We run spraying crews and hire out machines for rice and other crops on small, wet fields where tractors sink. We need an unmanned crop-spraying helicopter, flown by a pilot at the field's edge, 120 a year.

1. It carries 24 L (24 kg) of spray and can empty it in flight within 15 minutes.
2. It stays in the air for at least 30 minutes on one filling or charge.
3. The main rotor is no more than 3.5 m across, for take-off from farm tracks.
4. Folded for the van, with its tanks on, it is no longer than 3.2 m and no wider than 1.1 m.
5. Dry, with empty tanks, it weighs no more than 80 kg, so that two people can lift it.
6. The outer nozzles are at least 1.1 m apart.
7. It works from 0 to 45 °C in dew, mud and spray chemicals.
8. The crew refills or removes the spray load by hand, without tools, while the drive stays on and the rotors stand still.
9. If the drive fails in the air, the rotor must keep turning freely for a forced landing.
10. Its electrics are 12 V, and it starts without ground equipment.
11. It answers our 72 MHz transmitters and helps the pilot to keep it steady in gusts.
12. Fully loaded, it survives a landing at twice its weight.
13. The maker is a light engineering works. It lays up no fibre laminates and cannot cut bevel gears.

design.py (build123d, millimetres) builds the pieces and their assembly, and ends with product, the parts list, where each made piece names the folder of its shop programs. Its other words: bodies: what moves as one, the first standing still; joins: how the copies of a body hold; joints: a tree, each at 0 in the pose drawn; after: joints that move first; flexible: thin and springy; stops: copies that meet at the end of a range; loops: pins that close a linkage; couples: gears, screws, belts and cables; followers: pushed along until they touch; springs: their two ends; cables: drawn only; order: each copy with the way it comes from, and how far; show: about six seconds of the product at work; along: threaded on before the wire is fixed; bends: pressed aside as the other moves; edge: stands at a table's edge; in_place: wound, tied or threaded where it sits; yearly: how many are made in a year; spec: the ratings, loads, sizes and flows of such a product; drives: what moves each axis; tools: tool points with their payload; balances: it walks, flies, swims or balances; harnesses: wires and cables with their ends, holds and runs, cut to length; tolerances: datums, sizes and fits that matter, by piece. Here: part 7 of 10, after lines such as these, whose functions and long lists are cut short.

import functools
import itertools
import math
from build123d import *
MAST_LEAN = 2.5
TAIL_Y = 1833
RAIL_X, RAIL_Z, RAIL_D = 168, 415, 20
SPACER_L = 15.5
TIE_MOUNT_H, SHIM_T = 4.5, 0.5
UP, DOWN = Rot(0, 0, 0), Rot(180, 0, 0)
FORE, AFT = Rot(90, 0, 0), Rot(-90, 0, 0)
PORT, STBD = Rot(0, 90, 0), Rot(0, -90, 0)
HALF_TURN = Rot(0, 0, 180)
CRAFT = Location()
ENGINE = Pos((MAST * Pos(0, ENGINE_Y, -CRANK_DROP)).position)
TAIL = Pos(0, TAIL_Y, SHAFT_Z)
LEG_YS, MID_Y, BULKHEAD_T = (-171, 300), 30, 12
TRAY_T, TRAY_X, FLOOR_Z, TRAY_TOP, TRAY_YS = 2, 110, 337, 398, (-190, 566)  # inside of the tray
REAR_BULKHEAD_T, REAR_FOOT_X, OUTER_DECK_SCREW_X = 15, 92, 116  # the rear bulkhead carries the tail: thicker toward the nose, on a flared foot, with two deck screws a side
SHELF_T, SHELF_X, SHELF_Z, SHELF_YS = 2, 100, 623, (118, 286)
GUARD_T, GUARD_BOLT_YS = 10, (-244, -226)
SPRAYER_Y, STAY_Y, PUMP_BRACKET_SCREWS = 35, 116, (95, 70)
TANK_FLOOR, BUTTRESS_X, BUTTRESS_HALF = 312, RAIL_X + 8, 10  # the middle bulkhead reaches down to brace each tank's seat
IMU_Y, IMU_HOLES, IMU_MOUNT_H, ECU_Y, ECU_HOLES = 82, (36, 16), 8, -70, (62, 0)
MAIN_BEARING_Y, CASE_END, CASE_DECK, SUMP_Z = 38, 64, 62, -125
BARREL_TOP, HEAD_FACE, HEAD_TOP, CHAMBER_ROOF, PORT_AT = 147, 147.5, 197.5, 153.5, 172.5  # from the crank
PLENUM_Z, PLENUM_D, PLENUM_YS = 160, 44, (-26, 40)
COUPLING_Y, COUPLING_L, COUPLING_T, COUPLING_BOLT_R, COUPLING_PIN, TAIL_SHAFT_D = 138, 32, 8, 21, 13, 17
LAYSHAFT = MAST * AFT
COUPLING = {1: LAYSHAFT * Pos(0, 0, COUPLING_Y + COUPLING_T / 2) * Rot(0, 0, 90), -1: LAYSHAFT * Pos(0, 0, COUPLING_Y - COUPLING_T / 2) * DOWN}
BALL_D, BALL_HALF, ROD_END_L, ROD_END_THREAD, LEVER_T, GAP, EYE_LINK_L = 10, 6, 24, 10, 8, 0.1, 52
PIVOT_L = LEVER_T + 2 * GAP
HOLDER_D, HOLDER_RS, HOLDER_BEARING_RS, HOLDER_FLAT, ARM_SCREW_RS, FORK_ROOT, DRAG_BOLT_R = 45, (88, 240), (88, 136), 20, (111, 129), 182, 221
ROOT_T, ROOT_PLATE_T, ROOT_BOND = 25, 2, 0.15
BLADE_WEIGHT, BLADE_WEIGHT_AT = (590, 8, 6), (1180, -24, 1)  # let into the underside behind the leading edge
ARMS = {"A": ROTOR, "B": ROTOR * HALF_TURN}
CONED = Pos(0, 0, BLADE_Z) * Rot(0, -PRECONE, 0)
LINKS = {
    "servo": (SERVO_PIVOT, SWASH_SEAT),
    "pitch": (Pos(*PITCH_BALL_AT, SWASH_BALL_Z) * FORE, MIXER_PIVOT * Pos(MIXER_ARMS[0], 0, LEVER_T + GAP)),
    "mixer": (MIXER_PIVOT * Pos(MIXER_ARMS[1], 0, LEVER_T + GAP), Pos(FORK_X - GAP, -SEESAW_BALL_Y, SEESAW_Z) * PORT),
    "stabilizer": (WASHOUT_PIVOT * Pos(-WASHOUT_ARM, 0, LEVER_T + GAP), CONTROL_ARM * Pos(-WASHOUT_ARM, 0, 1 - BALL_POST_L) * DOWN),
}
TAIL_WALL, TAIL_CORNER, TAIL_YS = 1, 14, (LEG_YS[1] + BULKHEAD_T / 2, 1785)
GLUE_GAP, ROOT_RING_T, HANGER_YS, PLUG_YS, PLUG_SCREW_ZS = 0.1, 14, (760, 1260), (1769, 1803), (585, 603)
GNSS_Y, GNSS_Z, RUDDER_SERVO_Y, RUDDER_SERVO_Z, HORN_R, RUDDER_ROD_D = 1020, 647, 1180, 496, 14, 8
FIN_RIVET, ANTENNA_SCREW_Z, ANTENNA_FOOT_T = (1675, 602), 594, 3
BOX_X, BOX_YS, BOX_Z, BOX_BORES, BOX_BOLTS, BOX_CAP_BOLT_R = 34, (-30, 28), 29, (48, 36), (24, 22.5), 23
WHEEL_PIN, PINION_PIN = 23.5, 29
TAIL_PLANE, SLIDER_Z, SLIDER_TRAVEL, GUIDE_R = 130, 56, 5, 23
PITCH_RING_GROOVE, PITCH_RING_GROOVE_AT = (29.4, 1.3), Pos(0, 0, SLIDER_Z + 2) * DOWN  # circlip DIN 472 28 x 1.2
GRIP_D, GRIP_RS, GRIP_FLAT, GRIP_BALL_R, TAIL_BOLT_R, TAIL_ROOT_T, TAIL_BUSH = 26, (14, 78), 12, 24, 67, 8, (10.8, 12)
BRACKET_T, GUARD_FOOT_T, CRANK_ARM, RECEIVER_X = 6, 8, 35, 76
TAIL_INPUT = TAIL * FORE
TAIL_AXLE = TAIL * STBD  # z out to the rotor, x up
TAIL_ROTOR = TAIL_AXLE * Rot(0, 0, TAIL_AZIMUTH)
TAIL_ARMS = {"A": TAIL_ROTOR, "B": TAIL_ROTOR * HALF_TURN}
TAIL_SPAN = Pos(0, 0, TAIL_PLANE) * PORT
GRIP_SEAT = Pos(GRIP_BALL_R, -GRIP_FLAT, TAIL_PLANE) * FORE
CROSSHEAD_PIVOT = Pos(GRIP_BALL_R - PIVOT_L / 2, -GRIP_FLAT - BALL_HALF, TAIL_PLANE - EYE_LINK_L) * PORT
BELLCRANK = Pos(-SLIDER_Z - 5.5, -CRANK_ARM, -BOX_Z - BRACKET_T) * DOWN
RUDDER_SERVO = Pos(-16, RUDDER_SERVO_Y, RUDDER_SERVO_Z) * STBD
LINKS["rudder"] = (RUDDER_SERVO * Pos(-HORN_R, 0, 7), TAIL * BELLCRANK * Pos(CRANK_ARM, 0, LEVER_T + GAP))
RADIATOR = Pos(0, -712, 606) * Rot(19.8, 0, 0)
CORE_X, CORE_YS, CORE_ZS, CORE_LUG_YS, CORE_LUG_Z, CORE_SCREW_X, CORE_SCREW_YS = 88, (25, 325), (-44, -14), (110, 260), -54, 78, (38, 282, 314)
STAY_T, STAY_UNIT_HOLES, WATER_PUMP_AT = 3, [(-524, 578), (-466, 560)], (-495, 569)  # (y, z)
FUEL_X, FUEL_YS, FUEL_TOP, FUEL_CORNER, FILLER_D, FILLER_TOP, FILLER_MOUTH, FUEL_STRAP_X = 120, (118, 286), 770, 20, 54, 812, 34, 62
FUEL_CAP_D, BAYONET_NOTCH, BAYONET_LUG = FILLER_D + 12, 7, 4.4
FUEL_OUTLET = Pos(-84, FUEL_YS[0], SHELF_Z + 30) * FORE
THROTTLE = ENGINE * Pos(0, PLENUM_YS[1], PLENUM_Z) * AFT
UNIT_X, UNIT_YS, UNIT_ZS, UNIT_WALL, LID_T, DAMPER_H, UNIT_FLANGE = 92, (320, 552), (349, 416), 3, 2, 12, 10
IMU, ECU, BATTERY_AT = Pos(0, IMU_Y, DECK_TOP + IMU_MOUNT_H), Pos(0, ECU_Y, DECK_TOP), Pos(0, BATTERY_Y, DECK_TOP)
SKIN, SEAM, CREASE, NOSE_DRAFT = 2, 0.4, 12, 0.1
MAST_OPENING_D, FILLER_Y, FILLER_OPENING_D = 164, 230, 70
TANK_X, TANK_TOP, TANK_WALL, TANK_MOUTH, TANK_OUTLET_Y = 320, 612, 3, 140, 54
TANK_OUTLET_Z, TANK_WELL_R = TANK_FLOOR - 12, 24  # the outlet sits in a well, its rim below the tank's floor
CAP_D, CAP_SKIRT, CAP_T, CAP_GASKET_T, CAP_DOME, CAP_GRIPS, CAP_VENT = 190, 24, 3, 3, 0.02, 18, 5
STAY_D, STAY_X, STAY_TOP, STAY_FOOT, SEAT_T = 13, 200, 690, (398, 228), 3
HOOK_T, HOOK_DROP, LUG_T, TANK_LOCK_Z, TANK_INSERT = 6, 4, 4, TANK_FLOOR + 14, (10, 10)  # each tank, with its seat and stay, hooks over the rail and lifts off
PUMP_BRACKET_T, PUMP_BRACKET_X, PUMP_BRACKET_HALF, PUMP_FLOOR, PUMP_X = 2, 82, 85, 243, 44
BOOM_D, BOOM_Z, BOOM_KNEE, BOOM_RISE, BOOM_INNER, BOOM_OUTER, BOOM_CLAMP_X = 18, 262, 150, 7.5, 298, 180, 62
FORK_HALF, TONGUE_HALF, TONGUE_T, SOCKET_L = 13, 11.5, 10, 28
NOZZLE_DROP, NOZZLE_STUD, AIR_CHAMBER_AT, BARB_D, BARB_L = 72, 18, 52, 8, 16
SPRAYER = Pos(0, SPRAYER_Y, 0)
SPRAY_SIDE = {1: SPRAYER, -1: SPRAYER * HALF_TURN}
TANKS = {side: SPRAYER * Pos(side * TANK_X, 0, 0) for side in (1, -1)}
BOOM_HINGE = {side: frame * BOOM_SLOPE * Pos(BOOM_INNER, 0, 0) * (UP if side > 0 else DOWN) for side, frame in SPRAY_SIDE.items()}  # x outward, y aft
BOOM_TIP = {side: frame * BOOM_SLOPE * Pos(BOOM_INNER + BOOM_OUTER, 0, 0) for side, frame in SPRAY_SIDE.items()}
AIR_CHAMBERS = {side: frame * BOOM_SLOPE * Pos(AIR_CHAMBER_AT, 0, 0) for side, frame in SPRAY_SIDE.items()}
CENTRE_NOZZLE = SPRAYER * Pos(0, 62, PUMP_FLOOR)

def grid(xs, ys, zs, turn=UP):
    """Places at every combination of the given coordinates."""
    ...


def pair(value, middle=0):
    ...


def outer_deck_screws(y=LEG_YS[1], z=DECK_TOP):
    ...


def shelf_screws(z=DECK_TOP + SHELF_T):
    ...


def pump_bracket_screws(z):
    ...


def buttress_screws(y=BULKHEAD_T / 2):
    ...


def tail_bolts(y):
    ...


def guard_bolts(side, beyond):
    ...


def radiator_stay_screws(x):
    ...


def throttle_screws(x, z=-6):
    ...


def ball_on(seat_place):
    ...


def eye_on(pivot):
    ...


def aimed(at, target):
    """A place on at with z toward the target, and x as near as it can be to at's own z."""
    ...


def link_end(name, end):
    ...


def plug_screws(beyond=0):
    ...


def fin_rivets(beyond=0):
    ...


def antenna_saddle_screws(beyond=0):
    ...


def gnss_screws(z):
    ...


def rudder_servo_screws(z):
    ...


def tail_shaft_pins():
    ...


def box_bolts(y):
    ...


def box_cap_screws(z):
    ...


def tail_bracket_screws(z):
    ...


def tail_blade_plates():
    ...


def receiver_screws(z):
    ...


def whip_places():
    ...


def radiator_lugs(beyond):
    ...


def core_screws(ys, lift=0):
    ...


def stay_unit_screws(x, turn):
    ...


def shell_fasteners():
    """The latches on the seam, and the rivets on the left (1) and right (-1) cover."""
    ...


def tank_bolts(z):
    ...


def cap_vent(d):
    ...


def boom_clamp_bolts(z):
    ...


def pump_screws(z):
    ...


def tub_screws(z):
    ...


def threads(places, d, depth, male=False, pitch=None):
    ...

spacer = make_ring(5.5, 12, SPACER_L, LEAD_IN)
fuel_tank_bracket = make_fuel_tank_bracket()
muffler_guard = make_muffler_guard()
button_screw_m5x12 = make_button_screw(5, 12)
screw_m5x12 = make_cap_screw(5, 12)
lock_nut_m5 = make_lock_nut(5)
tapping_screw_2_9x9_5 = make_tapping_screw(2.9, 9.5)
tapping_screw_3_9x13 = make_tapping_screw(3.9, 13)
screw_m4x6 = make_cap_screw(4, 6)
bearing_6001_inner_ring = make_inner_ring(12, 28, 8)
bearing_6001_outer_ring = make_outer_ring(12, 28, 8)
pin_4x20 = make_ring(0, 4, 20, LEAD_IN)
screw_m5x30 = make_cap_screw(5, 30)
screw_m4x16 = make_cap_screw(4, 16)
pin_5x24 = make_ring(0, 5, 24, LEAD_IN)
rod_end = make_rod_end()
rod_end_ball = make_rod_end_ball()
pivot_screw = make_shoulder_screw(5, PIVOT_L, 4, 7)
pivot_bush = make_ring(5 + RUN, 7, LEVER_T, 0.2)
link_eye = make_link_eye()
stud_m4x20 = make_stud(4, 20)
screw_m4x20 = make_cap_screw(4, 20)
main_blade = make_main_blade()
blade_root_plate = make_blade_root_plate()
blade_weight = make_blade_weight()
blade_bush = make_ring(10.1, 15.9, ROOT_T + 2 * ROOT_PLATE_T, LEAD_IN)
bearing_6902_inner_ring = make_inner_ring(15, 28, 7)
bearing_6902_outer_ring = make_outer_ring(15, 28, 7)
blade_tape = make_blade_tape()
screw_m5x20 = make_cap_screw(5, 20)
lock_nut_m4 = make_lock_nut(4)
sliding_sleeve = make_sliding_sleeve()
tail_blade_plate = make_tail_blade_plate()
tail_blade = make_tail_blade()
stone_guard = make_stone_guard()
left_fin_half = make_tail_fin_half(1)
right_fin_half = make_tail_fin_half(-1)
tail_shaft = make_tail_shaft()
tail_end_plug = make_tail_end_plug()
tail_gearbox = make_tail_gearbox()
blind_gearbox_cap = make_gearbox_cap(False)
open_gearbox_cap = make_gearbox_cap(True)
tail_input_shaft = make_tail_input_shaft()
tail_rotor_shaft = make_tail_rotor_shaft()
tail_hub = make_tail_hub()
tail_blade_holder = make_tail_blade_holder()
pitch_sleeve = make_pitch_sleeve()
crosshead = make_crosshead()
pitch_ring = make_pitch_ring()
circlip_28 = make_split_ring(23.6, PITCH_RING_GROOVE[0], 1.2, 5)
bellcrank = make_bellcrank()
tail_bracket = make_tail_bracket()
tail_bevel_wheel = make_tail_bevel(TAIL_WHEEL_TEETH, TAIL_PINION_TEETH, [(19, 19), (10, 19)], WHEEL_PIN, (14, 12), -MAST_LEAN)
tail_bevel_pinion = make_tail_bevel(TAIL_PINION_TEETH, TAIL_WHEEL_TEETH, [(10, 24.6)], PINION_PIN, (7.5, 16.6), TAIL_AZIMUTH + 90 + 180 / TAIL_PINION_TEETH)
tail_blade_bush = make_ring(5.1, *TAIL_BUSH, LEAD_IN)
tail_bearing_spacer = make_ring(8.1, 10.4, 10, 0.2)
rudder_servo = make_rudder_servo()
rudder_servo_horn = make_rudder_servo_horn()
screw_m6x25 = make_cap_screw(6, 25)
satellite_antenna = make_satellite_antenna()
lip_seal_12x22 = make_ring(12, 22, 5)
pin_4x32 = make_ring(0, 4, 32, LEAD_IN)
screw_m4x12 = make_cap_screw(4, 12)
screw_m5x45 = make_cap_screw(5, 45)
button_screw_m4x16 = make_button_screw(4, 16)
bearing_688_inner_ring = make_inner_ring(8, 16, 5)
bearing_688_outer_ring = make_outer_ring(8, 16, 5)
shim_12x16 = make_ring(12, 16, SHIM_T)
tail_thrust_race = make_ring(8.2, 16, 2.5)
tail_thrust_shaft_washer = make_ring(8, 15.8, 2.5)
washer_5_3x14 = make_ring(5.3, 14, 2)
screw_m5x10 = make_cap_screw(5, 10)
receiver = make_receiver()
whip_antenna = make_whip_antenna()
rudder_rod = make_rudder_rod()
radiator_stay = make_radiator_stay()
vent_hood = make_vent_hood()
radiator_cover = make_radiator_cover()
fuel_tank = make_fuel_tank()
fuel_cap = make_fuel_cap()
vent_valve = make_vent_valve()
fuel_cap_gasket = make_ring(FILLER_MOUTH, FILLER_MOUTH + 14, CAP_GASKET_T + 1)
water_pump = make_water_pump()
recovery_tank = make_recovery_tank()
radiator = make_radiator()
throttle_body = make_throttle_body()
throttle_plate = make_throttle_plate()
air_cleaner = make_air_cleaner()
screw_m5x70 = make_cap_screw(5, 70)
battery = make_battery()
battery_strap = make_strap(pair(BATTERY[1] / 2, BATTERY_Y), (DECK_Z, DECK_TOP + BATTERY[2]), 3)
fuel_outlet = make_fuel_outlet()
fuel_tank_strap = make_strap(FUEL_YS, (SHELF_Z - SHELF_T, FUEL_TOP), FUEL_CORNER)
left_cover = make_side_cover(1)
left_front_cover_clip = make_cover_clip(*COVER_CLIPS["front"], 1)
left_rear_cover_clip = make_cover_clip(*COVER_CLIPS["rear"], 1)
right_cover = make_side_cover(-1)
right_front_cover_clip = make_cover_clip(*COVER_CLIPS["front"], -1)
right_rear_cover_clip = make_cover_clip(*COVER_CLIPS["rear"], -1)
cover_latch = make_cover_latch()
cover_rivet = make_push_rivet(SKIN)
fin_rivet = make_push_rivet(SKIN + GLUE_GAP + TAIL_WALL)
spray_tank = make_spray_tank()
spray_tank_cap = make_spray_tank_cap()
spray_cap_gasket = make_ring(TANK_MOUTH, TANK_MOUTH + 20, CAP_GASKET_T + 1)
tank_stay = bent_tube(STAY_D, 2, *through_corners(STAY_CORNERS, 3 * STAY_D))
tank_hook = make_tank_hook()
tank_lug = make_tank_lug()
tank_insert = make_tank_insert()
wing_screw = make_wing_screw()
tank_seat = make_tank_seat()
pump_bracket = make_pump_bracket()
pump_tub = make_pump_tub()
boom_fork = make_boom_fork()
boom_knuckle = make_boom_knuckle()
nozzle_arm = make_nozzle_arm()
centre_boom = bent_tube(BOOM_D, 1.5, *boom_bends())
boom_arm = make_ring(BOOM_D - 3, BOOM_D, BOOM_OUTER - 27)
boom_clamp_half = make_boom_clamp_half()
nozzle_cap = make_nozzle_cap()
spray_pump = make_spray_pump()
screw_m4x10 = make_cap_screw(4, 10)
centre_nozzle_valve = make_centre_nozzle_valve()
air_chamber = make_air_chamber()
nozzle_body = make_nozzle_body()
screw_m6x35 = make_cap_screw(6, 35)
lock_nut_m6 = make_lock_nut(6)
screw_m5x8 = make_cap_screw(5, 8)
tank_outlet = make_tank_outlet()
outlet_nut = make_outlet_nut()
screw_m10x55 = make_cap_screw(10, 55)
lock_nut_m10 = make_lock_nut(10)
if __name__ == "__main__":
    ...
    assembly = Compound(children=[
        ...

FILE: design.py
        *[place * screw_m6x25 for place in tail_bolts(TAIL_YS[0] - REAR_BULKHEAD_T)],  # Screw M6x25, thread lock
        Pos(0, GNSS_Y, GNSS_Z) * satellite_antenna,  # Satellite antenna-1
        *[place * tapping_screw_2_9x9_5 for place in gnss_screws(2.5)],  # Tapping screw 2.9x9.5
        *[place * tapping_screw_2_9x9_5 for place in antenna_saddle_screws(ANTENNA_FOOT_T)],  # Tapping screw 2.9x9.5
        # tail drive
        TAIL * tail_gearbox,  # Tail gearbox-1
        TAIL_AXLE * open_gearbox_cap,  # Open gearbox cap-1
        TAIL_AXLE * Pos(0, 0, BOX_X) * bearing_6001_inner_ring,  # Bearing 6001 inner ring-3
        TAIL_AXLE * Pos(0, 0, BOX_X) * bearing_6001_outer_ring,  # Bearing 6001 outer ring-3
        TAIL_AXLE * Pos(0, 0, BOX_X + 9.5) * lip_seal_12x22,  # Lip seal 12x22-1
        TAIL_AXLE * Pos(GUIDE_R, 0, BOX_X) * pin_4x32,  # Pin 4x32-1
        *[TAIL_AXLE * place * screw_m4x12 for place in box_cap_screws(BOX_X + 5)],  # Screw M4x12, thread lock
        TAIL_ROTOR * tail_rotor_shaft,  # Tail rotor shaft-1
        TAIL_ROTOR * DOWN * tail_bevel_pinion,  # Tail bevel pinion-1
        TAIL_ROTOR * Pos(0, -10, -PINION_PIN) * AFT * pin_4x20,  # Pin 4x20-2
        TAIL_AXLE * Pos(0, 0, -BOX_X - 8) * bearing_6001_inner_ring,  # Bearing 6001 inner ring-4
        TAIL_AXLE * Pos(0, 0, -BOX_X - 8) * bearing_6001_outer_ring,  # Bearing 6001 outer ring-4
        TAIL * PORT * blind_gearbox_cap,  # Blind gearbox cap-1
        *[TAIL * PORT * place * screw_m4x12 for place in box_cap_screws(BOX_X + 5)],  # Screw M4x12, thread lock
        CRAFT * tail_end_plug,  # Tail end plug-1
        TAIL_INPUT * Rot(0, 0, MAST_LEAN) * Pos(0, 0, TAIL_Y - PLUG_YS[0] - 8) * bearing_6001_inner_ring,  # Bearing 6001 inner ring-5
        TAIL_INPUT * Rot(0, 0, MAST_LEAN) * Pos(0, 0, TAIL_Y - PLUG_YS[0] - 8) * bearing_6001_outer_ring,  # Bearing 6001 outer ring-5
        TAIL_INPUT * Rot(0, 0, MAST_LEAN) * Pos(0, 0, TAIL_Y - PLUG_YS[1] - 2) * bearing_6001_inner_ring,  # Bearing 6001 inner ring-6
        TAIL_INPUT * Rot(0, 0, MAST_LEAN) * Pos(0, 0, TAIL_Y - PLUG_YS[1] - 2) * bearing_6001_outer_ring,  # Bearing 6001 outer ring-6
        TAIL_INPUT * Rot(0, 0, MAST_LEAN) * tail_input_shaft,  # Tail input shaft-1
        TAIL_INPUT * Rot(0, 0, MAST_LEAN) * tail_bevel_wheel,  # Tail bevel wheel-1
        TAIL_INPUT * Rot(0, 0, MAST_LEAN) * Pos(0, -10, WHEEL_PIN) * AFT * pin_4x20,  # Pin 4x20-3
        LAYSHAFT * tail_shaft,  # Tail shaft-1
        LAYSHAFT * sliding_sleeve,  # Sliding sleeve-1
        LAYSHAFT * tail_shaft_pins()[1] * Pos(0, 0, -TAIL_SHAFT_D / 2 - 12) * pin_5x24,  # Pin 5x24-2
        *[TAIL * place * screw_m5x45 for place in box_bolts(PLUG_YS[0] - TAIL_Y)],  # Screw M5x45, thread lock
        COUPLING[1] * Pos(0, -12, COUPLING_PIN) * AFT * pin_5x24,  # Pin 5x24-3
        CRAFT * left_fin_half,  # Left fin half-1
        CRAFT * right_fin_half,  # Right fin half-1
        *[place * fin_rivet for place in fin_rivets(SKIN + GLUE_GAP)],  # Fin rivet
        *[place * button_screw_m4x16 for place in plug_screws(SKIN + GLUE_GAP)],  # Button screw M4x16
        # tail rotor
        TAIL_ROTOR * pitch_sleeve,  # Pitch sleeve-1
        TAIL_AXLE * Pos(0, 0, SLIDER_Z + 2) * bearing_6902_inner_ring,  # Bearing 6902 inner ring-1
        TAIL_AXLE * Pos(0, 0, SLIDER_Z + 2) * bearing_6902_outer_ring,  # Bearing 6902 outer ring-1
        TAIL_AXLE * pitch_ring,  # Pitch ring-1
        TAIL_AXLE * PITCH_RING_GROOVE_AT * circlip_28,  # Circlip 28-1
        TAIL_ROTOR * crosshead,  # Crosshead-1
        TAIL_ROTOR * TAIL_SPAN * tail_hub,  # Tail hub-1
        TAIL_ARMS["A"] * TAIL_SPAN * tail_blade_holder,  # Tail blade holder-1
        TAIL_ARMS["A"] * TAIL_SPAN * Pos(0, 0, GRIP_RS[0]) * bearing_688_inner_ring,  # Bearing 688 inner ring-1
        TAIL_ARMS["A"] * TAIL_SPAN * Pos(0, 0, GRIP_RS[0]) * bearing_688_outer_ring,  # Bearing 688 outer ring-1
        TAIL_ARMS["A"] * TAIL_SPAN * Pos(0, 0, GRIP_RS[0] + 5) * tail_bearing_spacer,  # Tail bearing spacer-1
        TAIL_ARMS["A"] * TAIL_SPAN * Pos(0, 0, GRIP_RS[0] + 15) * bearing_688_inner_ring,  # Bearing 688 inner ring-2
        TAIL_ARMS["A"] * TAIL_SPAN * Pos(0, 0, GRIP_RS[0] + 15) * bearing_688_outer_ring,  # Bearing 688 outer ring-2
        TAIL_ARMS["A"] * TAIL_SPAN * Pos(0, 0, GRIP_RS[0] + 20) * shim_12x16,  # Shim 12x16-1
        TAIL_ARMS["A"] * TAIL_SPAN * Pos(0, 0, GRIP_RS[0] + SHIM_T + 20) * tail_thrust_race,  # Tail thrust race-1
        TAIL_ARMS["A"] * TAIL_SPAN * Pos(0, 0, GRIP_RS[0] + SHIM_T + 22.5) * tail_thrust_shaft_washer,  # Tail thrust shaft washer-1
        TAIL_ARMS["A"] * TAIL_SPAN * Pos(0, 0, GRIP_RS[0] + SHIM_T + 25) * washer_5_3x14,  # Washer 5.3x14-1
        TAIL_ARMS["A"] * TAIL_SPAN * Pos(0, 0, GRIP_RS[0] + SHIM_T + 27) * screw_m5x10,  # Screw M5x10, thread lock-1
        TAIL_ARMS["A"] * Pos(0, 0, TAIL_PLANE) * DOWN * tail_blade,  # Tail blade-1
        *[TAIL_ARMS["A"] * place * tail_blade_plate for place in tail_blade_plates()],  # Tail blade plate
        TAIL_ARMS["A"] * Pos(TAIL_BOLT_R, 0, TAIL_PLANE - TAIL_BUSH[1] / 2) * tail_blade_bush,  # Tail blade bush-1
        TAIL_ARMS["A"] * Pos(TAIL_BOLT_R, 0, TAIL_PLANE - GRIP_FLAT) * DOWN * screw_m5x30,  # Screw M5x30, thread lock-4
        TAIL_ARMS["A"] * Pos(TAIL_BOLT_R, 0, TAIL_PLANE + GRIP_FLAT) * lock_nut_m5,  # Lock nut M5-9
        TAIL_ARMS["B"] * TAIL_SPAN * tail_blade_holder,  # Tail blade holder-2
        TAIL_ARMS["B"] * TAIL_SPAN * Pos(0, 0, GRIP_RS[0]) * bearing_688_inner_ring,  # Bearing 688 inner ring-3
        TAIL_ARMS["B"] * TAIL_SPAN * Pos(0, 0, GRIP_RS[0]) * bearing_688_outer_ring,  # Bearing 688 outer ring-3
        TAIL_ARMS["B"] * TAIL_SPAN * Pos(0, 0, GRIP_RS[0] + 5) * tail_bearing_spacer,  # Tail bearing spacer-2
        TAIL_ARMS["B"] * TAIL_SPAN * Pos(0, 0, GRIP_RS[0] + 15) * bearing_688_inner_ring,  # Bearing 688 inner ring-4
        TAIL_ARMS["B"] * TAIL_SPAN * Pos(0, 0, GRIP_RS[0] + 15) * bearing_688_outer_ring,  # Bearing 688 outer ring-4
        TAIL_ARMS["B"] * TAIL_SPAN * Pos(0, 0, GRIP_RS[0] + 20) * shim_12x16,  # Shim 12x16-2
        TAIL_ARMS["B"] * TAIL_SPAN * Pos(0, 0, GRIP_RS[0] + SHIM_T + 20) * tail_thrust_race,  # Tail thrust race-2
        TAIL_ARMS["B"] * TAIL_SPAN * Pos(0, 0, GRIP_RS[0] + SHIM_T + 22.5) * tail_thrust_shaft_washer,  # Tail thrust shaft washer-2
        TAIL_ARMS["B"] * TAIL_SPAN * Pos(0, 0, GRIP_RS[0] + SHIM_T + 25) * washer_5_3x14,  # Washer 5.3x14-2
        TAIL_ARMS["B"] * TAIL_SPAN * Pos(0, 0, GRIP_RS[0] + SHIM_T + 27) * screw_m5x10,  # Screw M5x10, thread lock-2
        TAIL_ARMS["B"] * Pos(0, 0, TAIL_PLANE) * DOWN * tail_blade,  # Tail blade-2
        *[TAIL_ARMS["B"] * place * tail_blade_plate for place in tail_blade_plates()],  # Tail blade plate
        TAIL_ARMS["B"] * Pos(TAIL_BOLT_R, 0, TAIL_PLANE - TAIL_BUSH[1] / 2) * tail_blade_bush,  # Tail blade bush-2
        TAIL_ARMS["B"] * Pos(TAIL_BOLT_R, 0, TAIL_PLANE - GRIP_FLAT) * DOWN * screw_m5x30,  # Screw M5x30, thread lock-5
        TAIL_ARMS["B"] * Pos(TAIL_BOLT_R, 0, TAIL_PLANE + GRIP_FLAT) * lock_nut_m5,  # Lock nut M5-10
        TAIL_ROTOR * Pos(0, -10, TAIL_PLANE) * AFT * pin_4x20,  # Pin 4x20-4
        TAIL_ARMS["A"] * aimed(eye_on(CROSSHEAD_PIVOT), ball_on(GRIP_SEAT)) * link_eye,  # Link eye-4
        TAIL_ARMS["A"] * CROSSHEAD_PIVOT * Pos(0, 0, GAP) * pivot_bush,  # Pivot bush-10
        TAIL_ARMS["A"] * aimed(eye_on(CROSSHEAD_PIVOT), ball_on(GRIP_SEAT)) * Pos(0, 0, 37) * stud_m4x20,  # Stud M4x20-4
        TAIL_ARMS["A"] * aimed(ball_on(GRIP_SEAT), eye_on(CROSSHEAD_PIVOT)) * rod_end,  # Rod end-20
        TAIL_ARMS["A"] * ball_on(GRIP_SEAT) * rod_end_ball,  # Rod end ball-20
        TAIL_ARMS["A"] * CROSSHEAD_PIVOT * Pos(0, 0, PIVOT_L) * pivot_screw,  # Pivot screw, thread lock-10
        TAIL_ARMS["A"] * GRIP_SEAT * Pos(0, 0, 2 * BALL_HALF) * screw_m4x16,  # Screw M4x16, thread lock-4
        TAIL_ARMS["B"] * aimed(eye_on(CROSSHEAD_PIVOT), ball_on(GRIP_SEAT)) * link_eye,  # Link eye-5
        TAIL_ARMS["B"] * CROSSHEAD_PIVOT * Pos(0, 0, GAP) * pivot_bush,  # Pivot bush-11
        TAIL_ARMS["B"] * aimed(eye_on(CROSSHEAD_PIVOT), ball_on(GRIP_SEAT)) * Pos(0, 0, 37) * stud_m4x20,  # Stud M4x20-5
        TAIL_ARMS["B"] * aimed(ball_on(GRIP_SEAT), eye_on(CROSSHEAD_PIVOT)) * rod_end,  # Rod end-21
        TAIL_ARMS["B"] * ball_on(GRIP_SEAT) * rod_end_ball,  # Rod end ball-21
        TAIL_ARMS["B"] * CROSSHEAD_PIVOT * Pos(0, 0, PIVOT_L) * pivot_screw,  # Pivot screw, thread lock-11
        TAIL_ARMS["B"] * GRIP_SEAT * Pos(0, 0, 2 * BALL_HALF) * screw_m4x16,  # Screw M4x16, thread lock-5
        TAIL * tail_bracket,  # Tail bracket-1
        TAIL * BELLCRANK * bellcrank,  # Bellcrank-1
        TAIL * BELLCRANK * Pos(0, 0, GAP) * pivot_bush,  # Pivot bush-12
        TAIL * BELLCRANK * Pos(0, 0, PIVOT_L) * pivot_screw,  # Pivot screw, thread lock-12
        TAIL * BELLCRANK * Pos(0, -CRANK_ARM, LEVER_T + GAP - 20.5) * pin_4x20,  # Pin 4x20-5
        TAIL * receiver,  # Receiver-1
        *[TAIL * place * screw_m5x12 for place in receiver_screws(BRACKET_T)],  # Screw M5x12, thread lock
        TAIL * stone_guard,  # Stone guard-1
        *[TAIL * place * screw_m5x20 for place in tail_bracket_screws(BRACKET_T + GUARD_FOOT_T)],  # Screw M5x20, thread lock
        *[TAIL * place * whip_antenna for place in whip_places()],  # Whip antenna
        RUDDER_SERVO * rudder_servo,  # Rudder servo-1
        RUDDER_SERVO * rudder_servo_horn,  # Rudder servo horn-1
        *[RUDDER_SERVO * place * screw_m4x16 for place in rudder_servo_screws(-36)],  # Screw M4x16, thread lock
        *[RUDDER_SERVO * place * lock_nut_m4 for place in [p * DOWN for p in rudder_servo_screws(-45)]],  # Lock nut M4
        link_end("rudder", 0) * Pos(0, 0, ROD_END_L + 1) * rudder_rod,  # Rudder rod-1
        link_end("rudder", 0) * Pos(0, 0, ROD_END_L - ROD_END_THREAD + 1) * DOWN * stud_m4x20,  # Stud M4x20-6
        link_end("rudder", 1) * Pos(0, 0, ROD_END_L - ROD_END_THREAD + 1) * DOWN * stud_m4x20,  # Stud M4x20-7
        link_end("rudder", 0) * rod_end,  # Rod end-22
        ball_on(LINKS["rudder"][0]) * rod_end_ball,  # Rod end ball-22
        link_end("rudder", 1) * rod_end,  # Rod end-23
        ball_on(LINKS["rudder"][1]) * rod_end_ball,  # Rod end ball-23
        LINKS["rudder"][0] * Pos(0, 0, 2 * BALL_HALF) * screw_m4x16,  # Screw M4x16, thread lock-8
        LINKS["rudder"][1] * Pos(0, 0, 2 * BALL_HALF) * screw_m4x20,  # Screw M4x20, thread lock-18
        # cooling, intake and fuel
        Pos(ENGINE.position.X + CASE_DECK, 0, 0) * radiator_stay,  # Radiator stay-1
        CRAFT * water_pump,  # Water pump-1
        *[place * screw_m5x12 for place in stay_unit_screws(ENGINE.position.X + CASE_DECK + STAY_T, PORT)],  # Screw M5x12, thread lock
        Pos(ENGINE.position.X - CASE_DECK - STAY_T, 0, 0) * radiator_stay,  # Radiator stay-2
        CRAFT * recovery_tank,  # Recovery tank-1
        *[place * screw_m5x12 for place in stay_unit_screws(ENGINE.position.X - CASE_DECK - STAY_T + STAY_T, PORT)],  # Screw M5x12, thread lock
        *[ENGINE * place * screw_m5x12 for place in radiator_stay_screws(CASE_DECK + STAY_T)],  # Screw M5x12, thread lock
        RADIATOR * radiator,  # Radiator-1
        *[RADIATOR * place * button_screw_m5x12 for place in radiator_lugs(STAY_T)],  # Button screw M5x12
        RADIATOR * radiator_cover,  # Radiator cover-1
        RADIATOR * vent_hood,  # Vent hood-1
        *[RADIATOR * place * button_screw_m5x12 for place in core_screws(CORE_SCREW_YS, 3)],  # Button screw M5x12
        THROTTLE * throttle_body,  # Throttle body-1
        THROTTLE * throttle_plate,  # Throttle plate-1
        *[THROTTLE * place * screw_m4x6 for place in throttle_screws(PLENUM_D / 2)],  # Screw M4x6, thread lock
        THROTTLE * air_cleaner,  # Air cleaner-1
        *[place * spacer for place in guard_bolts(1, 0)],  # Spacer
        *[place * spacer for place in guard_bolts(1, SPACER_L)],  # Spacer
        Pos(1 * (RAIL_X + RAIL_D / 2 + 2 * SPACER_L + GUARD_T / 2), 0, 0) * muffler_guard,  # Muffler guard-1
        *[place * screw_m5x70 for place in guard_bolts(1, 2 * SPACER_L + GUARD_T)],  # Screw M5x70, thread lock
        *[place * lock_nut_m5 for place in [p * DOWN for p in guard_bolts(1, -RAIL_D)]],  # Lock nut M5
        *[place * spacer for place in guard_bolts(-1, 0)],  # Spacer
        *[place * spacer for place in guard_bolts(-1, SPACER_L)],  # Spacer
        Pos(-1 * (RAIL_X + RAIL_D / 2 + 2 * SPACER_L + GUARD_T / 2), 0, 0) * muffler_guard,  # Muffler guard-2
        *[place * screw_m5x70 for place in guard_bolts(-1, 2 * SPACER_L + GUARD_T)],  # Screw M5x70, thread lock
        *[place * lock_nut_m5 for place in [p * DOWN for p in guard_bolts(-1, -RAIL_D)]],  # Lock nut M5
        # electrics
        BATTERY_AT * battery,  # Battery-1
        CRAFT * battery_strap,  # Battery strap-1
        # fuel tank
        *[place * fuel_tank_bracket for place in [UP, Pos(0, sum(SHELF_YS), 0) * HALF_TURN]],  # Fuel tank bracket
        *[place * screw_m4x6 for place in shelf_screws()],  # Screw M4x6, thread lock
        CRAFT * fuel_tank,  # Fuel tank-1
        FUEL_OUTLET * fuel_outlet,  # Fuel outlet-1

        Pos(0, FILLER_Y, FILLER_TOP) * fuel_cap_gasket,  # Fuel cap gasket-1
        Pos(0, FILLER_Y, FILLER_TOP) * fuel_cap,  # Fuel cap-1
        Pos(0, FILLER_Y, FILLER_TOP) * cap_vent(FUEL_CAP_D) * vent_valve,  # Vent valve-1
        *[place * fuel_tank_strap for place in grid(pair(FUEL_STRAP_X), 0, 0)],  # Fuel tank strap
        # shell
        CRAFT * left_cover,  # Left cover-1
        CRAFT * left_front_cover_clip,  # Left front cover clip-1
        CRAFT * left_rear_cover_clip,  # Left rear cover clip-1
        CRAFT * right_cover,  # Right cover-1
        CRAFT * right_front_cover_clip,  # Right front cover clip-1
        CRAFT * right_rear_cover_clip,  # Right rear cover clip-1
        *[place * cover_latch for place in shell_fasteners()["latches"]],  # Cover latch
        *[place * cover_rivet for place in shell_fasteners()[1] + shell_fasteners()[-1]],  # Cover rivet
        # sprayer
        *[SPRAY_SIDE[1] * place * tank_hook for place in grid(0, pair(STAY_Y), 0)],  # Tank hook
        SPRAY_SIDE[1] * tank_stay,  # Tank stay-1
        TANKS[1] * tank_seat,  # Tank seat-1
        Pos(BUTTRESS_X, MID_Y + (BULKHEAD_T + LUG_T) / 2, TANK_LOCK_Z) * FORE * tank_lug,  # Tank lug-1
        *[SPRAY_SIDE[-1] * place * tank_hook for place in grid(0, pair(STAY_Y), 0)],  # Tank hook
        SPRAY_SIDE[-1] * tank_stay,  # Tank stay-2
        TANKS[-1] * Pos(0, 0, 2 * TANK_FLOOR - SEAT_T) * Rot(0, 180, 0) * tank_seat,  # Tank seat-2
        Pos(-BUTTRESS_X, MID_Y + (BULKHEAD_T + LUG_T) / 2, TANK_LOCK_Z) * HALF_TURN * FORE * tank_lug,  # Tank lug-2
        *[place * wing_screw for place in buttress_screws(MID_Y + BULKHEAD_T / 2 + LUG_T)],  # Wing screw
        SPRAYER * pump_bracket,  # Pump bracket-1
        *[SPRAYER * place * boom_clamp_half for place in grid(pair(BOOM_CLAMP_X), 0, BOOM_Z, DOWN)],  # Boom clamp half
        SPRAYER * centre_boom,  # Centre boom-1
        *[SPRAYER * place * boom_clamp_half for place in grid(pair(BOOM_CLAMP_X), 0, BOOM_Z)],  # Boom clamp half
        *[SPRAYER * place * screw_m5x45 for place in boom_clamp_bolts(2 * BOOM_Z - PUMP_FLOOR - PUMP_BRACKET_T)],  # Screw M5x45, thread lock
        *[SPRAYER * place * lock_nut_m5 for place in [p * DOWN for p in boom_clamp_bolts(PUMP_FLOOR)]],  # Lock nut M5
        *[SPRAYER * place * spray_pump for place in grid((PUMP_X, -PUMP_X), 0, 0)],  # Spray pump
        *[SPRAYER * place * screw_m4x10 for place in pump_screws(PUMP_FLOOR + PUMP_BRACKET_T)],  # Screw M4x10, thread lock
        CENTRE_NOZZLE * centre_nozzle_valve,  # Centre nozzle valve-1
        CENTRE_NOZZLE * Pos(0, 0, PUMP_BRACKET_T) * screw_m5x10,  # Screw M5x10, thread lock-3
        SPRAYER * pump_tub,  # Pump tub-1
        *[SPRAYER * place * tapping_screw_3_9x13 for place in tub_screws(PUMP_FLOOR + PUMP_BRACKET_T)],  # Tapping screw 3.9x13
        CENTRE_NOZZLE * Pos(0, 0, -86) * nozzle_cap,  # Nozzle cap-1
        AIR_CHAMBERS[1] * air_chamber,  # Air chamber-1
        BOOM_HINGE[1] * boom_fork,  # Boom fork-1
        BOOM_HINGE[1] * boom_knuckle,  # Boom knuckle-1
        BOOM_HINGE[1] * Pos(27, 0, 0) * PORT * boom_arm,  # Boom arm-1
        BOOM_TIP[1] * nozzle_arm,  # Nozzle arm-1
        BOOM_TIP[1] * nozzle_body,  # Nozzle body-1
        BOOM_TIP[1] * Pos(0, 0, -NOZZLE_DROP - 26) * nozzle_cap,  # Nozzle cap-2
        BOOM_HINGE[1] * Pos(0, 0, FORK_HALF) * screw_m6x35,  # Screw M6x35, thread lock-3
        BOOM_HINGE[1] * Pos(0, 0, -FORK_HALF) * DOWN * lock_nut_m6,  # Lock nut M6-1
        AIR_CHAMBERS[-1] * air_chamber,  # Air chamber-2
        BOOM_HINGE[-1] * boom_fork,  # Boom fork-2
        BOOM_HINGE[-1] * boom_knuckle,  # Boom knuckle-2
        BOOM_HINGE[-1] * Pos(27, 0, 0) * PORT * boom_arm,  # Boom arm-2
        BOOM_TIP[-1] * nozzle_arm,  # Nozzle arm-2
        BOOM_TIP[-1] * nozzle_body,  # Nozzle body-2
        BOOM_TIP[-1] * Pos(0, 0, -NOZZLE_DROP - 26) * nozzle_cap,  # Nozzle cap-3
        BOOM_HINGE[-1] * Pos(0, 0, -FORK_HALF) * DOWN * screw_m6x35,  # Screw M6x35, thread lock-4
        BOOM_HINGE[-1] * Pos(0, 0, FORK_HALF) * lock_nut_m6,  # Lock nut M6-2
        *[place * screw_m5x8 for place in pump_bracket_screws(FLOOR_Z - TRAY_T - PUMP_BRACKET_T)],  # Screw M5x8, thread lock
        TANKS[1] * spray_tank,  # Spray tank-1
        TANKS[1] * Pos(0, TANK_OUTLET_Y, TANK_OUTLET_Z) * tank_outlet,  # Tank outlet-1
        TANKS[1] * Pos(0, TANK_OUTLET_Y, TANK_OUTLET_Z + TANK_WALL) * outlet_nut,  # Outlet nut-1
        *[TANKS[1] * place * tank_insert for place in tank_bolts(TANK_FLOOR)],  # Tank insert
        *[TANKS[1] * place * DOWN * washer_5_3x14 for place in tank_bolts(TANK_FLOOR - SEAT_T)],  # Washer 5.3x14
        *[TANKS[1] * place * DOWN * screw_m5x12 for place in tank_bolts(TANK_FLOOR - SEAT_T - 2)],  # Screw M5x12, thread lock
        TANKS[1] * Pos(0, 0, TANK_TOP) * spray_cap_gasket,  # Spray cap gasket-1
        TANKS[1] * Pos(0, 0, TANK_TOP) * spray_tank_cap,  # Spray tank cap-1
        TANKS[1] * Pos(0, 0, TANK_TOP) * cap_vent(CAP_D) * vent_valve,  # Vent valve-2
        TANKS[-1] * spray_tank,  # Spray tank-2
        TANKS[-1] * Pos(0, TANK_OUTLET_Y, TANK_OUTLET_Z) * HALF_TURN * tank_outlet,  # Tank outlet-2
        TANKS[-1] * Pos(0, TANK_OUTLET_Y, TANK_OUTLET_Z + TANK_WALL) * outlet_nut,  # Outlet nut-2
        *[TANKS[-1] * place * tank_insert for place in tank_bolts(TANK_FLOOR)],  # Tank insert
        *[TANKS[-1] * place * DOWN * washer_5_3x14 for place in tank_bolts(TANK_FLOOR - SEAT_T)],  # Washer 5.3x14
        *[TANKS[-1] * place * DOWN * screw_m5x12 for place in tank_bolts(TANK_FLOOR - SEAT_T - 2)],  # Screw M5x12, thread lock
        TANKS[-1] * Pos(0, 0, TANK_TOP) * spray_cap_gasket,  # Spray cap gasket-2
        TANKS[-1] * Pos(0, 0, TANK_TOP) * spray_tank_cap,  # Spray tank cap-2
        TANKS[-1] * Pos(0, 0, TANK_TOP) * cap_vent(CAP_D) * vent_valve,  # Vent valve-3
        # main blades
        ARMS["A"] * CONED * main_blade,  # Main blade-1
        ARMS["A"] * CONED * blade_tape,  # Blade tape-1
        ARMS["A"] * CONED * Pos(DRAG_BOLT_R, 0, -ROOT_T / 2 - ROOT_PLATE_T) * blade_bush,  # Blade bush-1
        ARMS["A"] * CONED * Pos(BLADE_WEIGHT_AT) * PORT * blade_weight,  # Blade weight-1
        ARMS["A"] * CONED * Pos(0, 0, ROOT_T / 2) * blade_root_plate,  # Blade root plate-1
        ARMS["A"] * CONED * Pos(0, 0, -ROOT_T / 2 - ROOT_PLATE_T) * blade_root_plate,  # Blade root plate-2
        ARMS["A"] * CONED * Pos(DRAG_BOLT_R, 0, HOLDER_FLAT) * screw_m10x55,  # Screw M10x55, thread lock-1
        ARMS["A"] * CONED * Pos(DRAG_BOLT_R, 0, -HOLDER_FLAT) * DOWN * lock_nut_m10,  # Lock nut M10-1
        ARMS["B"] * CONED * main_blade,  # Main blade-2
        ARMS["B"] * CONED * blade_tape,  # Blade tape-2
        ARMS["B"] * CONED * Pos(DRAG_BOLT_R, 0, -ROOT_T / 2 - ROOT_PLATE_T) * blade_bush,  # Blade bush-2
        ARMS["B"] * CONED * Pos(BLADE_WEIGHT_AT) * PORT * blade_weight,  # Blade weight-2
        ARMS["B"] * CONED * Pos(0, 0, ROOT_T / 2) * blade_root_plate,  # Blade root plate-3
        ARMS["B"] * CONED * Pos(0, 0, -ROOT_T / 2 - ROOT_PLATE_T) * blade_root_plate,  # Blade root plate-4
        ARMS["B"] * CONED * Pos(DRAG_BOLT_R, 0, HOLDER_FLAT) * screw_m10x55,  # Screw M10x55, thread lock-2
        ARMS["B"] * CONED * Pos(DRAG_BOLT_R, 0, -HOLDER_FLAT) * DOWN * lock_nut_m10,  # Lock nut M10-2
        # deck, beside the tail's root
        *[place * button_screw_m5x12 for place in outer_deck_screws()],  # Button screw M5x12
    ])

product = {
    "name": "Unmanned crop-spraying helicopter",
    "yearly": 120,
    # 42CrMo4 bar is bought quenched and tempered
    "pieces": {
        "Spacer": {"folder": "spacer", "material": "aluminium 6061-T6", "finish": "black anodised"},
        "Frame tray": {"folder": "frame_tray", "material": "aluminium 5052-H32", "finish": "black paint"},
        "Front bulkhead": {"folder": "front_bulkhead", "material": "aluminium 6061-T6", "finish": "black anodised"},
        "Middle bulkhead": {"folder": "middle_bulkhead", "material": "aluminium 6061-T6", "finish": "black anodised"},
        "Rear bulkhead": {"folder": "rear_bulkhead", "material": "aluminium 6061-T6", "finish": "black anodised"},
        "Deck": {"folder": "deck", "material": "aluminium 6061-T6", "finish": "black anodised"},
        "Side rail": {"folder": "side_rail", "material": "aluminium 6061-T6", "finish": "black anodised"},
        "Fuel tank bracket": {"folder": "fuel_tank_bracket", "material": "aluminium 5052-H32", "finish": "black paint"},
        "Muffler guard": {"folder": "muffler_guard", "material": "PA12", "finish": "black plastic"},
        "Leg": {"folder": "leg", "material": "aluminium 7075-T6", "finish": "aluminium"},
        "Leg beam": {"folder": "leg_beam", "material": "aluminium 6061-T6", "finish": "black anodised"},
        "Runner": {"folder": "runner", "material": "aluminium 6061-T6", "finish": "#b8772e paint"},
        "Runner saddle": {"folder": "runner_saddle", "material": "aluminium 6061-T6", "finish": "aluminium"},
        "Runner shoe": {"folder": "runner_shoe", "material": "aluminium 6061-T6", "finish": "aluminium"},
        "Wheel plate": {"folder": "wheel_plate", "material": "aluminium 5052-H32", "finish": "black anodised"},
        "Wheel": {"folder": "wheel", "material": "PA12", "finish": "black plastic"},
        "Wheel axle": {"folder": "wheel_axle", "material": "stainless steel 303", "finish": "stainless steel"},
        "Tie mount": {"bought": "bonded cable tie mount 10 x 12, heat-resistant", "material": "PA6", "finish": "black plastic"},
        "Clinch nut M5": {"bought": "CLINCH M5"},
        "Button screw M5x12": {"bought": "ISO7380 M5x12"},
        "Screw M5x12, thread lock": {"bought": "ISO4762 M5x12"},
        "Tube plug": {"bought": "ribbed plug for tube 20 x 2", "material": "HDPE", "finish": "black plastic"},
        "Screw M6x55, thread lock": {"bought": "ISO4762 M6x55"},
        "Screw M5x35, thread lock": {"bought": "ISO4762 M5x35"},
        "Lock nut M5": {"bought": "ISO7040 M5"},
        "Screw M5x16, thread lock": {"bought": "ISO4762 M5x16"},
        "Control case": {"folder": "control_case", "material": "PC-ABS V0", "finish": "dark grey plastic"},
        "Control lid": {"folder": "control_lid", "material": "aluminium 5052-H32", "finish": "black anodised"},
        "Lid gasket": {"folder": "lid_gasket", "material": "rubber EPDM", "finish": "black rubber"},
        "Cable seal": {"folder": "cable_seal", "material": "rubber EPDM", "finish": "black rubber"},
        "Control board": {"folder": "control_board", "material": "FR4", "finish": "green"},
        "Rubber mount": {"bought": "rubber bobbin mount 16 x 12, M4 female at both ends", "material": "rubber NR", "finish": "black rubber", "threads": threads([Pos(0, 0, DAMPER_H), DOWN], 4, 5.6)},
        "Sensor mount": {"bought": "soft silicone bobbin mount 10 x 8, M4 male and female, 2 N/mm", "material": "silicone", "finish": "black rubber", "grams": 3,
                         "threads": threads([UP], 4, 6, True) + threads([Pos(0, 0, IMU_MOUNT_H)], 4, 5)},
        "Button screw M4x8": {"bought": "ISO7380 M4x8"},
        "Main switch": {"bought": "sealed round rocker switch 12 V 10 A, push-in", "finish": "black plastic", "grams": 8},
        "Start button": {"bought": "sealed push button 12 V 1 A, push-in", "finish": "black plastic", "grams": 4},
        "Warning lamp": {"bought": "red panel LED lamp 12 V 20 mA, push-in", "finish": "red plastic", "grams": 3},
        "Tapping screw 2.9x9.5": {"bought": "TAPPING 2.9x9.5"},
        "Tapping screw 3.9x13": {"bought": "TAPPING 3.9x13"},
        "Screw M4x6, thread lock": {"bought": "ISO4762 M4x6"},
        "Regulator": {"bought": "regulator 12 V 60 A, with 14.4 V and 6 A charge limits for a lithium iron phosphate battery, starter relay and main fuse", "finish": "aluminium", "grams": 260},
        "Attitude sensor": {"bought": "attitude and heading sensor 12 V 0.1 A, CAN", "finish": "black anodised", "grams": 130},
        "Engine controller": {"bought": "injection and ignition controller 12 V 8 A, CAN", "finish": "black plastic", "grams": 280},
        "Fuel pump": {"bought": "fuel pump 12 V 1.5 A, 3 bar, with filter and pressure regulator", "finish": "aluminium", "grams": 210},
        "Screw M4x8, thread lock": {"bought": "ISO4762 M4x8"},
        "Crankcase half": {"folder": "crankcase_half", "material": "aluminium A356", "finish": "dark grey paint"},
        "Centre web": {"folder": "centre_web", "material": "alloy steel 42CrMo4", "finish": "blackened steel"},
        "Front crank half": {"folder": "front_crank_half", "material": "alloy steel 42CrMo4", "finish": "blackened steel"},
        "Rear crank half": {"folder": "rear_crank_half", "material": "alloy steel 42CrMo4", "finish": "blackened steel"},
        "Crankpin": {"folder": "crankpin", "material": "bearing steel 100Cr6", "finish": "steel"},
        "Connecting rod": {"folder": "connecting_rod", "material": "case-hardening steel 16MnCr5", "finish": "steel"},
        "Piston": {"folder": "piston", "material": "aluminium 6061-T6", "finish": "aluminium"},
        "Cylinder liner": {"folder": "cylinder_liner", "material": "cast iron", "finish": "cast iron"},
        "Cylinder barrel": {"folder": "cylinder_barrel", "material": "aluminium A356", "finish": "dark grey paint"},
        "Head gasket": {"folder": "head_gasket", "material": "silicone", "finish": "black rubber"},
        "Fire ring": {"folder": "fire_ring", "material": "copper", "finish": "copper"},
        "Starter ring gear": {"folder": "starter_ring_gear", "material": "alloy steel 42CrMo4", "finish": "blackened steel"},
        "Cylinder head": {"folder": "cylinder_head", "material": "aluminium A356", "finish": "dark grey paint"},
        "Rocker cover": {"folder": "rocker_cover", "material": "aluminium A356", "finish": "aluminium"},
        "Rocker": {"folder": "rocker", "material": "alloy steel 42CrMo4", "finish": "steel"},
        "Valve spring": {"folder": "valve_spring", "material": "spring steel", "finish": "steel"},
        "Spring retainer": {"folder": "spring_retainer", "material": "alloy steel 42CrMo4", "finish": "blackened steel"},
        "Tappet": {"folder": "tappet", "material": "case-hardening steel 16MnCr5", "finish": "steel"},
        "Pushrod": {"folder": "pushrod", "material": "aluminium 7075-T6", "finish": "aluminium"},
        "Camshaft": {"folder": "camshaft", "material": "alloy steel 42CrMo4", "finish": "blackened steel"},
        "Cam lobe": {"folder": "cam_lobe", "material": "bearing steel 100Cr6", "finish": "steel"},
        "Crank gear": {"folder": "crank_gear", "material": "alloy steel 42CrMo4", "finish": "blackened steel"},
        "Cam gear": {"folder": "cam_gear", "material": "alloy steel 42CrMo4", "finish": "blackened steel"},
        "Seal carrier": {"folder": "seal_carrier", "material": "aluminium 6061-T6", "finish": "aluminium"},
        "Timing cover": {"folder": "timing_cover", "material": "aluminium A356", "finish": "dark grey paint"},
        "Engine plate": {"folder": "engine_plate", "material": "aluminium 6061-T6", "finish": "aluminium"},
        "Port flange": {"folder": "port_flange", "material": "stainless steel 304", "finish": "stainless steel"},
        "Inlet gasket": {"folder": "inlet_gasket", "material": "rubber FKM", "finish": "black rubber"},
        "Exhaust gasket": {"folder": "exhaust_gasket", "material": "copper", "finish": "copper"},
        "Intake pipe": {"folder": "intake_pipe", "material": "stainless steel 304", "finish": "stainless steel"},
        "Left exhaust pipe": {"folder": "left_exhaust_pipe", "material": "stainless steel 304", "finish": "#7d6f5c steel"},
        "Right exhaust pipe": {"folder": "right_exhaust_pipe", "material": "stainless steel 304", "finish": "#7d6f5c steel"},
        "Tailpipe": {"folder": "tailpipe", "material": "stainless steel 304", "finish": "#7d6f5c steel"},
        "Plenum": {"folder": "plenum", "material": "stainless steel 304", "finish": "stainless steel"},
        "Muffler shell": {"folder": "muffler_shell", "material": "stainless steel 304", "finish": "#7d6f5c steel"},
        "Left muffler end": {"folder": "left_muffler_end", "material": "stainless steel 304", "finish": "#7d6f5c steel"},
        "Right muffler end": {"folder": "right_muffler_end", "material": "stainless steel 304", "finish": "#7d6f5c steel"},
        "Muffler baffle": {"folder": "muffler_baffle", "material": "stainless steel 304", "finish": "stainless steel"},
        "Clutch hub": {"folder": "clutch_hub", "material": "steel C45", "finish": "blackened steel"},
        "Clutch shoe": {"folder": "clutch_shoe", "material": "steel C45", "finish": "blackened steel"},
        "Clutch lining": {"folder": "clutch_lining", "material": "phenolic laminate", "finish": "brown plastic"},
        "Clutch cover": {"folder": "clutch_cover", "material": "mild steel S235", "finish": "blackened steel"},
        "Generator stator": {"bought": "flywheel generator 12 V 600 W with crank angle sensor", "finish": "copper", "grams": 850},
        "Generator rotor": {"bought": "flywheel generator 12 V 600 W with crank angle sensor", "finish": "blackened steel", "grams": 950},
        "Gear case": {"folder": "gear_case", "material": "aluminium A356", "finish": "aluminium"},
        "Mast tower": {"folder": "mast_tower", "material": "aluminium A356", "finish": "aluminium"},
        "Clutch housing": {"folder": "clutch_housing", "material": "aluminium A356", "finish": "aluminium"},
        "Layshaft": {"folder": "layshaft", "material": "alloy steel 42CrMo4", "finish": "blackened steel"},
        "Spur wheel": {"folder": "spur_wheel", "material": "case-hardening steel 16MnCr5", "finish": "steel"},
        "Input shaft": {"folder": "input_shaft", "material": "case-hardening steel 16MnCr5", "finish": "steel"},
        "Clutch drum": {"folder": "clutch_drum", "material": "steel C45", "finish": "blackened steel"},
        "Freewheel hub": {"folder": "freewheel_hub", "material": "alloy steel 42CrMo4", "finish": "blackened steel"},
        "Mast": {"folder": "mast", "material": "alloy steel 42CrMo4", "finish": "blackened steel"},
        "Mast sleeve": {"folder": "mast_sleeve", "material": "aluminium 6061-T6", "finish": "aluminium"},
        "Seal cap": {"folder": "seal_cap", "material": "aluminium 6061-T6", "finish": "aluminium"},
        "Coupling flange": {"folder": "coupling_flange", "material": "aluminium 7075-T6", "finish": "black anodised"},
        "Bevel pinion": {"bought": "case-hardened bevel pinion, module 3, 15 teeth", "material": "case-hardening steel 16MnCr5", "finish": "steel"},
        "Crown wheel": {"bought": "case-hardened bevel wheel, module 3, 54 teeth", "material": "case-hardening steel 16MnCr5", "finish": "steel"},
        "Pin 6x16": {"bought": "ISO2338 6x16"},
        "Big-end needle cage": {"bought": "needle roller cage K22x28x15", "material": "bearing steel 100Cr6", "grams": 18},
        # the ribs of both inner rings face the webs, so that each main bearing locates the crank one way
        "Bearing NJ205 inner ring": {"bought": "cylindrical roller bearing NJ205 E C3, 25x52x15", "material": "bearing steel 100Cr6", "grams": 35},
        "Bearing NJ205 outer ring": {"bought": "cylindrical roller bearing NJ205 E C3, 25x52x15", "material": "bearing steel 100Cr6", "grams": 105},
        "Bearing 6205 inner ring": {"bought": "BEARING 6205"},
        "Bearing 6205 outer ring": {"bought": "BEARING 6205"},
        "Bearing 6001 inner ring": {"bought": "BEARING 6001"},
        "Bearing 6001 outer ring": {"bought": "BEARING 6001"},
        "Pin 4x20": {"bought": "ISO2338 4x20"},
        "Screw M6x75, thread lock": {"bought": "ISO4762 M6x75"},
        "Drain plug": {"bought": "screw plug DIN 908 M8 x 1 with copper washer", "material": "steel C45", "finish": "zinc steel", "threads": threads([UP], 8, 7, True, 1)},
        "Lip seal 25x35": {"bought": "radial lip seal 25x35x7 NBR", "material": "rubber NBR", "finish": "black rubber"},
        "Key": {"bought": "parallel key DIN 6885 A 6x6x18", "material": "steel C45"},
        "Button screw M6x40": {"bought": "ISO7380 M6x40"},
        "Lip seal 30x40": {"bought": "radial lip seal 30x40x4 NBR", "material": "rubber NBR", "finish": "black rubber"},
        "Oil filler cap": {"bought": "filler plug M12 x 1 with breather valve", "material": "brass C360", "finish": "brass", "threads": threads([UP], 12, 6, True, 1)},
        "Screw M5x30, thread lock": {"bought": "ISO4762 M5x30"},
        "Washer 8.4x28": {"bought": "heavy washer 8.4x28x3", "material": "steel C45", "finish": "zinc steel"},
        "Screw M8x16, thread lock": {"bought": "ISO4762 M8x16"},
        "Piston ring": {"bought": "piston ring 66 x 1.45", "material": "cast iron", "flexible": True},
        "Oil ring": {"bought": "oil control piston ring 66 x 2, two rails and expander", "material": "spring steel", "flexible": True},
        "Piston pin": {"bought": "hardened and ground piston pin 16 x 54", "material": "case-hardening steel 16MnCr5"},
        "Piston pin circlip": {"bought": "circlip DIN 472 16 x 1", "material": "spring steel", "finish": "blackened steel", "flexible": True},
        "Hose elbow": {"bought": "swivel hose elbow M12 x 1.5 for 12 mm hose", "material": "brass CW617N", "finish": "brass", "threads": threads([UP], 12, 5.5, True, 1.5)},
        "Valve guide": {"bought": "ground bronze valve guide 5 x 9.5 x 28", "material": "phosphor bronze"},
        "Valve seat": {"bought": "sintered valve seat ring 27 x 22 x 5", "material": "sintered steel"},
        "Valve": {"bought": "poppet valve 25 x 75, stem 5", "material": "stainless steel 420"},
        "Valve collet": {"bought": "hardened valve collet half for a 5 mm stem, one bead, cone 1:4", "material": "case-hardening steel 16MnCr5", "finish": "blackened steel"},
        "Small-end bush": {"bought": "wrapped bronze bush 16 x 18 x 15.6 with oil hole", "material": "phosphor bronze"},
        "Rocker bush": {"bought": "wrapped bronze bush 8 x 10 x 9.8 with oil hole", "material": "phosphor bronze"},
        "Starter motor": {"bought": "starter motor 12 V 600 W with 5:1 reduction and inertia pinion, module 1.5, 9 teeth", "finish": "black paint", "grams": 1150},
        "Starter pinion": {"bought": "starter motor 12 V 600 W with 5:1 reduction and inertia pinion, module 1.5, 9 teeth", "finish": "steel", "grams": 40},
        "Screw M6x20, thread lock": {"bought": "ISO4762 M6x20"},
        "Oil pump": {"bought": "trochoid oil pump, 3 L/min at 3,000 rpm, with filter, 3 bar relief valve and face O-ring", "finish": "aluminium", "grams": 170},
        "Oil pump shaft": {"bought": "trochoid oil pump, 3 L/min at 3,000 rpm, with filter, 3 bar relief valve and face O-ring", "finish": "steel", "grams": 12},
        "Oil jet": {"bought": "fan oil jet M8 x 1 with 1 mm orifice, for 5 mm hose", "material": "brass C360", "finish": "brass", "threads": threads([UP], 8, 6, True, 1)},
        "Rocker oil jet": {"bought": "fan oil jet M8 x 1 with 0.5 mm orifice, for 5 mm hose", "material": "brass C360", "finish": "brass", "threads": threads([UP], 8, 6, True, 1)},
        "Oil union": {"bought": "straight union M10 x 1 for 8 mm hose", "material": "brass C360", "finish": "brass", "threads": threads([UP], 10, 6, True, 1)},
        "Oil strainer": {"bought": "suction union M10 x 1 with gauze, for 8 mm hose", "material": "brass C360", "finish": "brass", "threads": threads([UP], 10, 6, True, 1)},
        "Oil elbow": {"bought": "swivel hose elbow M10 x 1 for 8 mm hose", "material": "brass CW617N", "finish": "brass", "threads": threads([UP], 10, 6, True, 1)},
        "Oil sight glass": {"bought": "oil level sight glass M16 x 1.5 with seal", "material": "aluminium 6061-T6", "finish": "aluminium", "threads": threads([UP], 16, 6, True, 1.5)},
        "Sump plug": {"bought": "screw plug DIN 908 M10 x 1 with copper washer", "material": "free-cutting steel 11SMnPb30", "finish": "zinc steel", "threads": threads([UP], 10, 7, True, 1)},
        "Exhaust wrap": {"bought": "basalt exhaust tape for 750 C, wound 3 mm thick, with stainless ties", "material": "fabric", "finish": "dark grey paint", "grams": 20},
        "Washer 8.4x15": {"bought": "hardened washer 8.4x15x1.6, 300 HV", "material": "steel C45", "finish": "zinc steel"},
        "Screw M8x150, thread lock": {"bought": "ISO4762 M8x150"},
        "Screw M5x14, thread lock": {"bought": "ISO4762 M5x14"},
        "Lash cap": {"bought": "hardened lash cap for 6 mm, in steps of 0.05", "material": "tool steel O1"},
        "Rocker shaft": {"bought": "hardened and ground clevis pin 8 x 43 with groove", "material": "case-hardening steel 16MnCr5", "finish": "steel"},
        "E-clip 6": {"bought": "DIN6799 6"},
        "Spark plug": {"bought": "spark plug M10 x 1, 19 mm reach, 14 mm hexagon", "finish": "white plastic", "grams": 35, "threads": threads([UP], 10, PORT_AT - CHAMBER_ROOF, True, 1)},
        "Ignition coil": {"bought": "plug-top ignition coil 12 V 2 A", "finish": "black plastic", "grams": 40},
        "Injector": {"bought": "port fuel injector 12 V 1 A, with O-ring and flange", "finish": "black plastic", "grams": 30},
        "Temperature sensor": {"bought": "engine temperature sensor, NTC 2.5 kohm, M8", "material": "brass C360", "finish": "brass", "grams": 25, "threads": threads([UP], 8, 12, True)},
        "Garter spring": {"bought": "garter spring, 8 mm coil of 1.8 mm wire, 250 N on a 77 mm circle", "material": "spring steel", "grams": 46},
        "Shim 25x32": {"bought": "shim ring 25x32, chosen from 0.3 to 0.7 to set the bevel mesh", "material": "spring steel"},
        "Washer 5.3x27": {"bought": "heavy washer 5.3x27x3", "material": "steel C45", "finish": "zinc steel"},
        "Bearing 6003 inner ring": {"bought": "BEARING 6003"},
        "Bearing 6003 outer ring": {"bought": "BEARING 6003"},
        "Screw M4x16, thread lock": {"bought": "ISO4762 M4x16"},
        "Lip seal 24x35": {"bought": "radial lip seal 24x35x7 NBR", "material": "rubber NBR", "finish": "black rubber"},
        "Coupling screw, thread lock": {"bought": "shoulder screw 6 x 8, M5", "material": "alloy steel 42CrMo4", "finish": "blackened steel", "threads": threads([Pos(0, 0, -COUPLING_T)], 5, 6, True)},
        "Pin 5x24": {"bought": "ISO2338 5x24"},
        "Bearing 6002 inner ring": {"bought": "BEARING 6002"},
        "Bearing 6002 outer ring": {"bought": "BEARING 6002"},
        "Bearing 6004 inner ring": {"bought": "BEARING 6004"},
        "Bearing 6004 outer ring": {"bought": "BEARING 6004"},
        "Lip seal 20x35": {"bought": "radial lip seal 20x35x5 NBR", "material": "rubber NBR", "finish": "black rubber"},
        "Freewheel": {"bought": "sprag freewheel bearing CSK30, 30x62x16, 138 N m", "material": "bearing steel 100Cr6", "grams": 200},
        "Coupling disc": {"bought": "cord-reinforced flexible coupling disc 58 x 8 with four steel bushes on a 42 mm circle, 25 N m", "material": "rubber NBR", "finish": "black rubber", "grams": 30},
